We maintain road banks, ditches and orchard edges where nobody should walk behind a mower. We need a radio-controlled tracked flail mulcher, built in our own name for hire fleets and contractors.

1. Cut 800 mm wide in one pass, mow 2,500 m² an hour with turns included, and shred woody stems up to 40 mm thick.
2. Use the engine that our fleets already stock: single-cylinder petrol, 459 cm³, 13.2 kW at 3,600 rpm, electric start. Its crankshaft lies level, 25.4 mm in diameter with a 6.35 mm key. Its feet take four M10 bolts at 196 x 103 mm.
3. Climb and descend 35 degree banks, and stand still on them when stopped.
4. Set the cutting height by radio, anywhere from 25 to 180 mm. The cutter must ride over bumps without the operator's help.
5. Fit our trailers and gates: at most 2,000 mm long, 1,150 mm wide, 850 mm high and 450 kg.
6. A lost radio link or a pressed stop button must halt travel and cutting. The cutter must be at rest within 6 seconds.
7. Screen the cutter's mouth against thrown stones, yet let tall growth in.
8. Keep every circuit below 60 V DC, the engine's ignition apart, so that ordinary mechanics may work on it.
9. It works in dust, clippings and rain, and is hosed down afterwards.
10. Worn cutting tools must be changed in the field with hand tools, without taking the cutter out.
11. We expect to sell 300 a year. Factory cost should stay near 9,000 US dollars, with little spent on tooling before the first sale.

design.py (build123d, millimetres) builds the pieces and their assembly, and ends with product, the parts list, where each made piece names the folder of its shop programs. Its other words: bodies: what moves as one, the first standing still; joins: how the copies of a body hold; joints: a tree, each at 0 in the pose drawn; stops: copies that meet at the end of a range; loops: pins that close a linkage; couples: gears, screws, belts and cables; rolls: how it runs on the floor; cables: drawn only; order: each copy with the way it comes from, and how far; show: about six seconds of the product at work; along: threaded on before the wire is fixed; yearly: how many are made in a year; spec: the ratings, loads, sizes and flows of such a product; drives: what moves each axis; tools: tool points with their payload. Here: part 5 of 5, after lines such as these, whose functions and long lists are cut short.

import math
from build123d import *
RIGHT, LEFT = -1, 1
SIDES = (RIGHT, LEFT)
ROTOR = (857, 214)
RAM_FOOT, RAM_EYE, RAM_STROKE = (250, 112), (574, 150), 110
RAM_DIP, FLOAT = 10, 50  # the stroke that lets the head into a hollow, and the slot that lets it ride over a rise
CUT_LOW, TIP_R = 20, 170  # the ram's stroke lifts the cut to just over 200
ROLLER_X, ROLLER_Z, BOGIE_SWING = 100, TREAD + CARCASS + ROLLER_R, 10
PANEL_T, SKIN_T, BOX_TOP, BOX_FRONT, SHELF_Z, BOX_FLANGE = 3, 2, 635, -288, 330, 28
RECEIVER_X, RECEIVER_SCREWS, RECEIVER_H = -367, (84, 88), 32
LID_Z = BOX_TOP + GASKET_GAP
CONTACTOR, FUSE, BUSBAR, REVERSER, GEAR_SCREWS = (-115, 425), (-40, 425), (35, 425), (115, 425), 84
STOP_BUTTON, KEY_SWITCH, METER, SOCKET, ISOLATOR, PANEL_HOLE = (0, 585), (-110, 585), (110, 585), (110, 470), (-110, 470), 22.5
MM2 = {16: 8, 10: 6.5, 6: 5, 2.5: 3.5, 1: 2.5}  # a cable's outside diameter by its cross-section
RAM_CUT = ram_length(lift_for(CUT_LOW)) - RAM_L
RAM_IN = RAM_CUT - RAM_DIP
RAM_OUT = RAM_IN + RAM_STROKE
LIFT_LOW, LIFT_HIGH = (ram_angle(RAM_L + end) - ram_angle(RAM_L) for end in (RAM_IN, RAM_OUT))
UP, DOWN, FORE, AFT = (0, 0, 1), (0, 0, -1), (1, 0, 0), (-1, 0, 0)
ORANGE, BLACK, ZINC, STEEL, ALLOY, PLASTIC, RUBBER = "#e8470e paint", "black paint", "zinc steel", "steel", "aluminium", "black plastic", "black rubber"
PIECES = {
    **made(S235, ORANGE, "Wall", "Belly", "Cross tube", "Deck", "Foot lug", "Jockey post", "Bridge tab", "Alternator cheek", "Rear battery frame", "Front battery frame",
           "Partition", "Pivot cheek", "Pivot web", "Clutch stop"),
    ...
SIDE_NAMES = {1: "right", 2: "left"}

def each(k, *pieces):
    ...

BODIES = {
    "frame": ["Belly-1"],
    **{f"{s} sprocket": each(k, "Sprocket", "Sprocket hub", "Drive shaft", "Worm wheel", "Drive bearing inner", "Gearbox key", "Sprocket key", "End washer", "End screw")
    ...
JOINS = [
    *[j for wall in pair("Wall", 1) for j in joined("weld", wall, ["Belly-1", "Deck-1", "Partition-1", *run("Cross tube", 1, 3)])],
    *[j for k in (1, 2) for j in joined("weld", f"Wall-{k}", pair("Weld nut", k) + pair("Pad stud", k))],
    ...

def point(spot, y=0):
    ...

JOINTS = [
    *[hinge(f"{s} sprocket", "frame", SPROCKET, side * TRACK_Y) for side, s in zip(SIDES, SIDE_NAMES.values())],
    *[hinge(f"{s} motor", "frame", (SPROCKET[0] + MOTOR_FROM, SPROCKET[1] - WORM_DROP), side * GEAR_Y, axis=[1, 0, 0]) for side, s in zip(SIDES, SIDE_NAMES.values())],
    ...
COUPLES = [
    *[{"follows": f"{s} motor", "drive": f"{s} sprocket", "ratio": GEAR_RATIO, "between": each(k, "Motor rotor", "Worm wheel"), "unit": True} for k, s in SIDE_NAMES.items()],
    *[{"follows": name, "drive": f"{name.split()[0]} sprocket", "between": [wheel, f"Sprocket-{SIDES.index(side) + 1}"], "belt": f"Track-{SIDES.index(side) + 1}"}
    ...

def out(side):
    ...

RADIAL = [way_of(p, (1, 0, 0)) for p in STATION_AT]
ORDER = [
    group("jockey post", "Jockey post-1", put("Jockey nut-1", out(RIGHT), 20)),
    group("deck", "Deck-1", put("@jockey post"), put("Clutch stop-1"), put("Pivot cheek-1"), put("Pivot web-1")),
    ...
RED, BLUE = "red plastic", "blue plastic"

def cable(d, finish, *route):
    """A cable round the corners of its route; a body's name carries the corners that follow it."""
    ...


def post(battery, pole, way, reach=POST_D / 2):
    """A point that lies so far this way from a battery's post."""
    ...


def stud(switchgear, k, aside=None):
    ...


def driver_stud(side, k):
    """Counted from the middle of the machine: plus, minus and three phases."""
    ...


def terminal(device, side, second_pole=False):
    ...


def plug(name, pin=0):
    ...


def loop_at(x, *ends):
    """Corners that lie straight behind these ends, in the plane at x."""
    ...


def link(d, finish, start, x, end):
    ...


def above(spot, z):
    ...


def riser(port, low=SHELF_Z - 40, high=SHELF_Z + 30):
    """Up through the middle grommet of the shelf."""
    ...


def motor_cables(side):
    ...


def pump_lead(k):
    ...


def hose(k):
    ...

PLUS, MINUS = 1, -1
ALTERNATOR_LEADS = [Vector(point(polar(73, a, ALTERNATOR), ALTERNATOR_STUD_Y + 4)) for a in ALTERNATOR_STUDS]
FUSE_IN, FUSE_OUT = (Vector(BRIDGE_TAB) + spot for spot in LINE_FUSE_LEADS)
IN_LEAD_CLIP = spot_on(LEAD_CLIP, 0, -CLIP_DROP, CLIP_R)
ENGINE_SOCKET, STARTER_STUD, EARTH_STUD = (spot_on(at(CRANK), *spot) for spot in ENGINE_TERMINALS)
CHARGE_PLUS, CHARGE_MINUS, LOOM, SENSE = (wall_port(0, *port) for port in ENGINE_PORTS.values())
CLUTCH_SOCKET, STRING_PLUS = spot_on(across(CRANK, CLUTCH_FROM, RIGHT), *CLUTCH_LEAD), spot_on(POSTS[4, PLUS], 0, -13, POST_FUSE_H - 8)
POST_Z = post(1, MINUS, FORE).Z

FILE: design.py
# 48 V rail: batteries 1 to 4 in series, 22 Ah. The alternator gives 60 A at 56 V; by the shunt in the busbar its regulator holds the charge to 5 A.
#   Each driver takes at most 25 A from the rail, and 50 A for ten seconds: 35 degrees at 2 km/h ask 38 A in all, the level at 5 km/h 15 A. The pump asks 12 A.
#   Plus: fuse 150 A on the post, fuse 125 A, isolator, main contactor (16 mm2), then each driver (10 mm2) and, by the 20 A fuse, pump contactor (6 mm2) and voltmeter.
#   The alternator (80 A fuse, 10 mm2) and the charging socket (10 A fuse) join on the battery's side of the isolator, so the alternator never loses its battery.
#   Minus returns by the busbar. It is bonded to the 12 V rail and the engine by 10 mm2, which carries a fault to the frame.
#   Each track motor: three phases (10 mm2, 52 A rated, 76 A peak) and one cable for its Hall sensors, its winding's temperature and its spring brake, all from its driver.
#   Pump motor: two leads from the reversing contactor, clipped to the left wall and led along the lift axis. Two hoses go on to the ram.
# 12 V rail: battery 5, charged by the engine's coil; 100 A to the starter (16 mm2), 9 A at most by a 15 A line fuse, the isolator's second pole and the key switch to the board.
#   The stop button breaks the feed of every coil: the main contactor drops, the track brakes close, the pump stops, the ignition is earthed,
#   and the clutch lets go and brakes the rotor (0.1 kg m2 at the crank, 8 N m) in under 5 s. The isolator does the same, and so does the controller on a lost link.
#   Board outputs: speed, reverse and enable to each driver; the main contactor's coil; the pump contactor's two coils; the clutch (4 A), by a channel of its own;
#   starter solenoid, ignition earth and throttle by the engine loom, which brings back the oil switch. The controller ramps the tracks at 1 m/s2.
# 5 V rail: the board's regulator, 0.1 A, for the controller, the receiver and the throttle's input.
CABLES = [
    *[cable(MM2[16], RED, post(k, PLUS, out(LEFT)), post(k + 1, MINUS, out(RIGHT))) for k in (1, 2, 3)],
    cable(MM2[16], RED, STRING_PLUS, STRING_PLUS + (0, -24, 0), *riser("plus", 284), *loop_at(-377, stud(FUSE, 0)), stud(FUSE, 0)),
    cable(MM2[16], PLASTIC, post(1, MINUS, (1, 1, 0)), post(1, MINUS, (1, 1, 0), 45), *riser("minus", 284), *loop_at(-393, stud(BUSBAR, 1)), stud(BUSBAR, 1)),
    link(MM2[16], RED, stud(FUSE, 2), -374.5, terminal(ISOLATOR, LEFT)),
    cable(MM2[16], RED, terminal(ISOLATOR, RIGHT), terminal(ISOLATOR, RIGHT) + (12, 0, 0), stud(CONTACTOR, 3) - (12, 0, 0), stud(CONTACTOR, 3)),
    link(MM2[10], RED, stud(CONTACTOR, 2), -374, driver_stud(RIGHT, 0)),
    cable(MM2[10], RED, stud(CONTACTOR, 2, UP), above(stud(CONTACTOR, 2, UP), 484), (-340, 140, 484), above(*loop_at(-376, driver_stud(LEFT, 0)), 484),
        *loop_at(-376, driver_stud(LEFT, 0)), driver_stud(LEFT, 0)),
    *[link(MM2[10], PLASTIC, stud(BUSBAR, k), -396, driver_stud(side, 1)) for k, side in ((3, RIGHT), (2, LEFT))],
    *motor_cables(RIGHT), *motor_cables(LEFT),
    cable(MM2[6], RED, stud(CONTACTOR, 2, out(LEFT)), stud(FUSE, 3, out(RIGHT))),
    cable(MM2[10], RED, ALTERNATOR_LEADS[0], *loop_at(ALTERNATOR_LEADS[0].X, CHARGE_PLUS), *loop_at(-368, CHARGE_PLUS, stud(FUSE, 1)), stud(FUSE, 1)),
    cable(MM2[10], PLASTIC, ALTERNATOR_LEADS[1], *loop_at(ALTERNATOR_LEADS[1].X, CHARGE_MINUS), *loop_at(-352, CHARGE_MINUS), (-352, -84, 496),
        (-352, stud(BUSBAR, 3).Y, 496), stud(BUSBAR, 3, UP)),
    cable(4, RUBBER, ALTERNATOR_LEADS[2], *loop_at(ALTERNATOR_LEADS[2].X, SENSE), *loop_at(-382, SENSE, stud(BUSBAR, 4)), stud(BUSBAR, 4)),
    link(MM2[6], RED, stud(FUSE, 5), -404, stud(REVERSER, 1)),
    link(MM2[6], PLASTIC, stud(BUSBAR, 0), -364, stud(REVERSER, 0)),
    pump_lead(0), pump_lead(1), hose(0), hose(1),
    cable(MM2[2.5], RED, stud(REVERSER, 1, out(RIGHT)), stud(REVERSER, 1, out(RIGHT)) + (0, -16, 0), (-384, 76, 440), *loop_at(-384, terminal(METER, RIGHT)), terminal(METER, RIGHT)),
    cable(MM2[2.5], PLASTIC, stud(REVERSER, 0, out(LEFT)), stud(REVERSER, 0, out(LEFT)) + (0, 16, 0), (-384, 150, 420), *loop_at(-384, terminal(METER, LEFT)), terminal(METER, LEFT)),
    cable(MM2[2.5], RED, stud(FUSE, 4, out(LEFT)), stud(FUSE, 4, out(LEFT)) + (0, 14, 0), above(stud(FUSE, 4, out(LEFT)) + (0, 14, 0), 470),
          *loop_at(-380, terminal(SOCKET, RIGHT)), terminal(SOCKET, RIGHT)),
    cable(MM2[2.5], PLASTIC, stud(BUSBAR, 2, UP), above(stud(BUSBAR, 2, UP), 462), (-386, 116, 444), *loop_at(-390, terminal(SOCKET, LEFT)), terminal(SOCKET, LEFT)),
    cable(MM2[16], RED, post(5, PLUS, out(LEFT)), *[(post(5, PLUS, out(LEFT)).X, IN_LEAD_CLIP.Y, z) for z in (POST_Z, IN_LEAD_CLIP.Z)], IN_LEAD_CLIP + (40, 0, 0),
          (40, -110, IN_LEAD_CLIP.Z), (40, -110, 460), (130, -110, 460), *loop_at(190, STARTER_STUD), STARTER_STUD),
    cable(MM2[16], PLASTIC, post(5, MINUS, out(LEFT)), post(5, MINUS, out(LEFT), 42), *loop_at(20, EARTH_STUD), EARTH_STUD),
    cable(MM2[2.5], RED, post(5, PLUS, out(RIGHT)), post(5, PLUS, out(RIGHT), 26), above(post(5, PLUS, out(RIGHT), 26), 290), FUSE_IN + (0, 18, -56), FUSE_IN + (0, 18, 0), FUSE_IN),
    cable(MM2[2.5], RED, FUSE_OUT, FUSE_OUT + (0, 30, 0), above(FUSE_OUT + (0, 30, 0), 280), (-250, 0, 280), *riser("feed", 300), (-385, -90, 372),
          *loop_at(-388, terminal(ISOLATOR, -1, True)), terminal(ISOLATOR, -1, True)),
    link(MM2[2.5], RED, terminal(ISOLATOR, 1, True), -388, terminal(KEY_SWITCH, LEFT)),
    cable(MM2[10], PLASTIC, post(5, MINUS, out(RIGHT)), post(5, MINUS, out(RIGHT), 50), (-250, -110, 296), (-330, 11, 296), *riser("bond", 296), above(stud(BUSBAR, 1, DOWN), 384),
        stud(BUSBAR, 1, DOWN)),
    cable(MM2[2.5], RED, terminal(KEY_SWITCH, RIGHT), *loop_at(-376, terminal(KEY_SWITCH, RIGHT), plug("supply", 1)), plug("supply", 1)),
    cable(MM2[2.5], PLASTIC, plug("supply", -1), *loop_at(-361, plug("supply", -1)), (-361, 0, 500), (-358, 0, 441), stud(BUSBAR, 3, out(RIGHT))),
    *[link(MM2[1], RED, terminal(STOP_BUTTON, side), -388 - 3 * side, plug("stop", -side)) for side in SIDES],
    cable(5, RUBBER, (RECEIVER_X, 0, LID_Z + SKIN_T), (RECEIVER_X, 0, plug("receiver").Z), *loop_at(-330, plug("receiver")), plug("receiver")),
    *[link(MM2[1], BLUE, plug("contactor", 2 * k - 1), -386, stud(CONTACTOR, k)) for k in (0, 1)],
    link(4, RUBBER, plug("pump"), -414, stud(REVERSER, 4)),
    cable(6, RUBBER, plug("engine"), *loop_at(-340, plug("engine"), LOOM), *loop_at(-230, LOOM), *loop_at(-20, ENGINE_SOCKET), ENGINE_SOCKET),
    cable(5, RUBBER, CLUTCH_SOCKET, CLUTCH_SOCKET - (50, 0, 0), (10, -200, 270), (-60, -140, 310), (-300, -60, 312), *riser("clutch", 304), (-414, -10, 400),
          *loop_at(-414, plug("clutch")), plug("clutch")),
]

product = {
    "name": "Radio-controlled tracked flail mulcher",
    "yearly": 300,
    "pieces": PIECES,
    "bodies": BODIES,
    "joins": JOINS,
    "joints": JOINTS,
    "couples": COUPLES,
    "loops": [{"between": ["ram rod", "float"], "at": point(RAM_EYE), "axis": [0, 1, 0]}],
    "stops": [{"joint": "ram", "at": end, "between": ["Ram rod-1", "Ram barrel-1"]} for end in (RAM_IN, RAM_OUT)]
    + [{"joint": "float.slide", "at": end, "between": ["Ram pin-2", "Eye lug-1"]} for end in (0, FLOAT)]
    + [{"joint": f"{s} bogie", "at": end, "between": [f"Roller spacer-{4 * k - 3 + 2 * (end < 0) + (k - 1)}", f"Outer beam-{k}"]} for k, s in SIDE_NAMES.items()
        for end in (-BOGIE_SWING, BOGIE_SWING)],
    # Tracks: 5 N m at 4200 rpm through 30:1 at 80%, 5 km/h on a pitch circle of 191. A spin turn asks 73 N m, and straight up 35 degrees 118.
    # Ram: 60 bar on 40 mm, 1.1 l/min. Oil ties it to the pump
    "drives": [{"joint": f"{s} sprocket", "by": each(k, "Motor stator", "Motor rotor"), "rated": 120, "peak": 175, "speed": 840, "brake": True} for k, s in SIDE_NAMES.items()]
    + [{"joint": "ram", "by": ["Ram barrel-1", "Ram rod-1"], "rated": 5000, "peak": 7500, "speed": 15, "brake": True},
       {"joint": "crank", "by": ["Crankcase-1", "Crankshaft-1"], "rated": 33, "peak": 35, "speed": 21600},
       {"joint": "pump", "by": ["Pump motor-1", "Pump rotor-1"], "rated": 1.6, "peak": 4, "speed": 18000}],
    "tools": [{"on": "Rotor tube-1", "at": point((ROTOR[0], ROTOR[1] - TIP_R)), "payload_kg": 0}],
    "rolls": {"along": [1, 0, 0], "wheels": [[f"{s} sprocket", f"Sprocket-{k}"] for k, s in SIDE_NAMES.items()]},
    "cables": CABLES,
    "order": ORDER,
    "show": [
        {"move": {"crank": -720, "ram": RAM_CUT, "float.slide": 0, "pump": -720}, "seconds": 1, "steady": True},
        {"move": {"crank": -2160, "roll": 600}, "seconds": 2, "steady": True},
        {"move": {"crank": -3240, "ram": RAM_OUT, "float.slide": 0, "pump": 3600}, "seconds": 1.5, "steady": True},
        {"move": {"crank": -4320, "roll": 0, "ram": 0, "float.slide": 0, "pump": 0}, "seconds": 1.5, "steady": True},
    ],
    "spec": {
        "grams": 338000,
        "volts": 48,
        "watts": 3400,
        "work": [{"drive": "ram", "by": "fluid", "out": "head", "travel": LIFT_HIGH - LIFT_LOW, "newtons": 100000,
            "rated": 5000}],  # N mm: cuttings and snagged growth, on top of the head's weight
        "loads": [
            *[{"joint": f"{s} sprocket", "newton_metres": 175} for s in SIDE_NAMES.values()],
            {"joint": "rotor", "newton_metres": 47},
            {"joint": "countershaft", "newton_metres": 44},
            {"on": "Knife-1", "newtons": 1900, "way": list(RADIAL[0])},
            {"on": "Roller-1", "newtons": 850, "way": list(UP)},
            {"on": "Front idler-1", "newtons": 5200, "way": list(AFT)},  # both runs of the track at peak torque
            {"on": "Outer pulley-1", "newtons": 1300, "way": list(FORE)},  # both runs of the belt at full torque
            {"joint": "ram", "newtons": 7500},
            {"on": "Cage bar-1", "newtons": 500, "way": list(AFT)},
        ],
    },
}
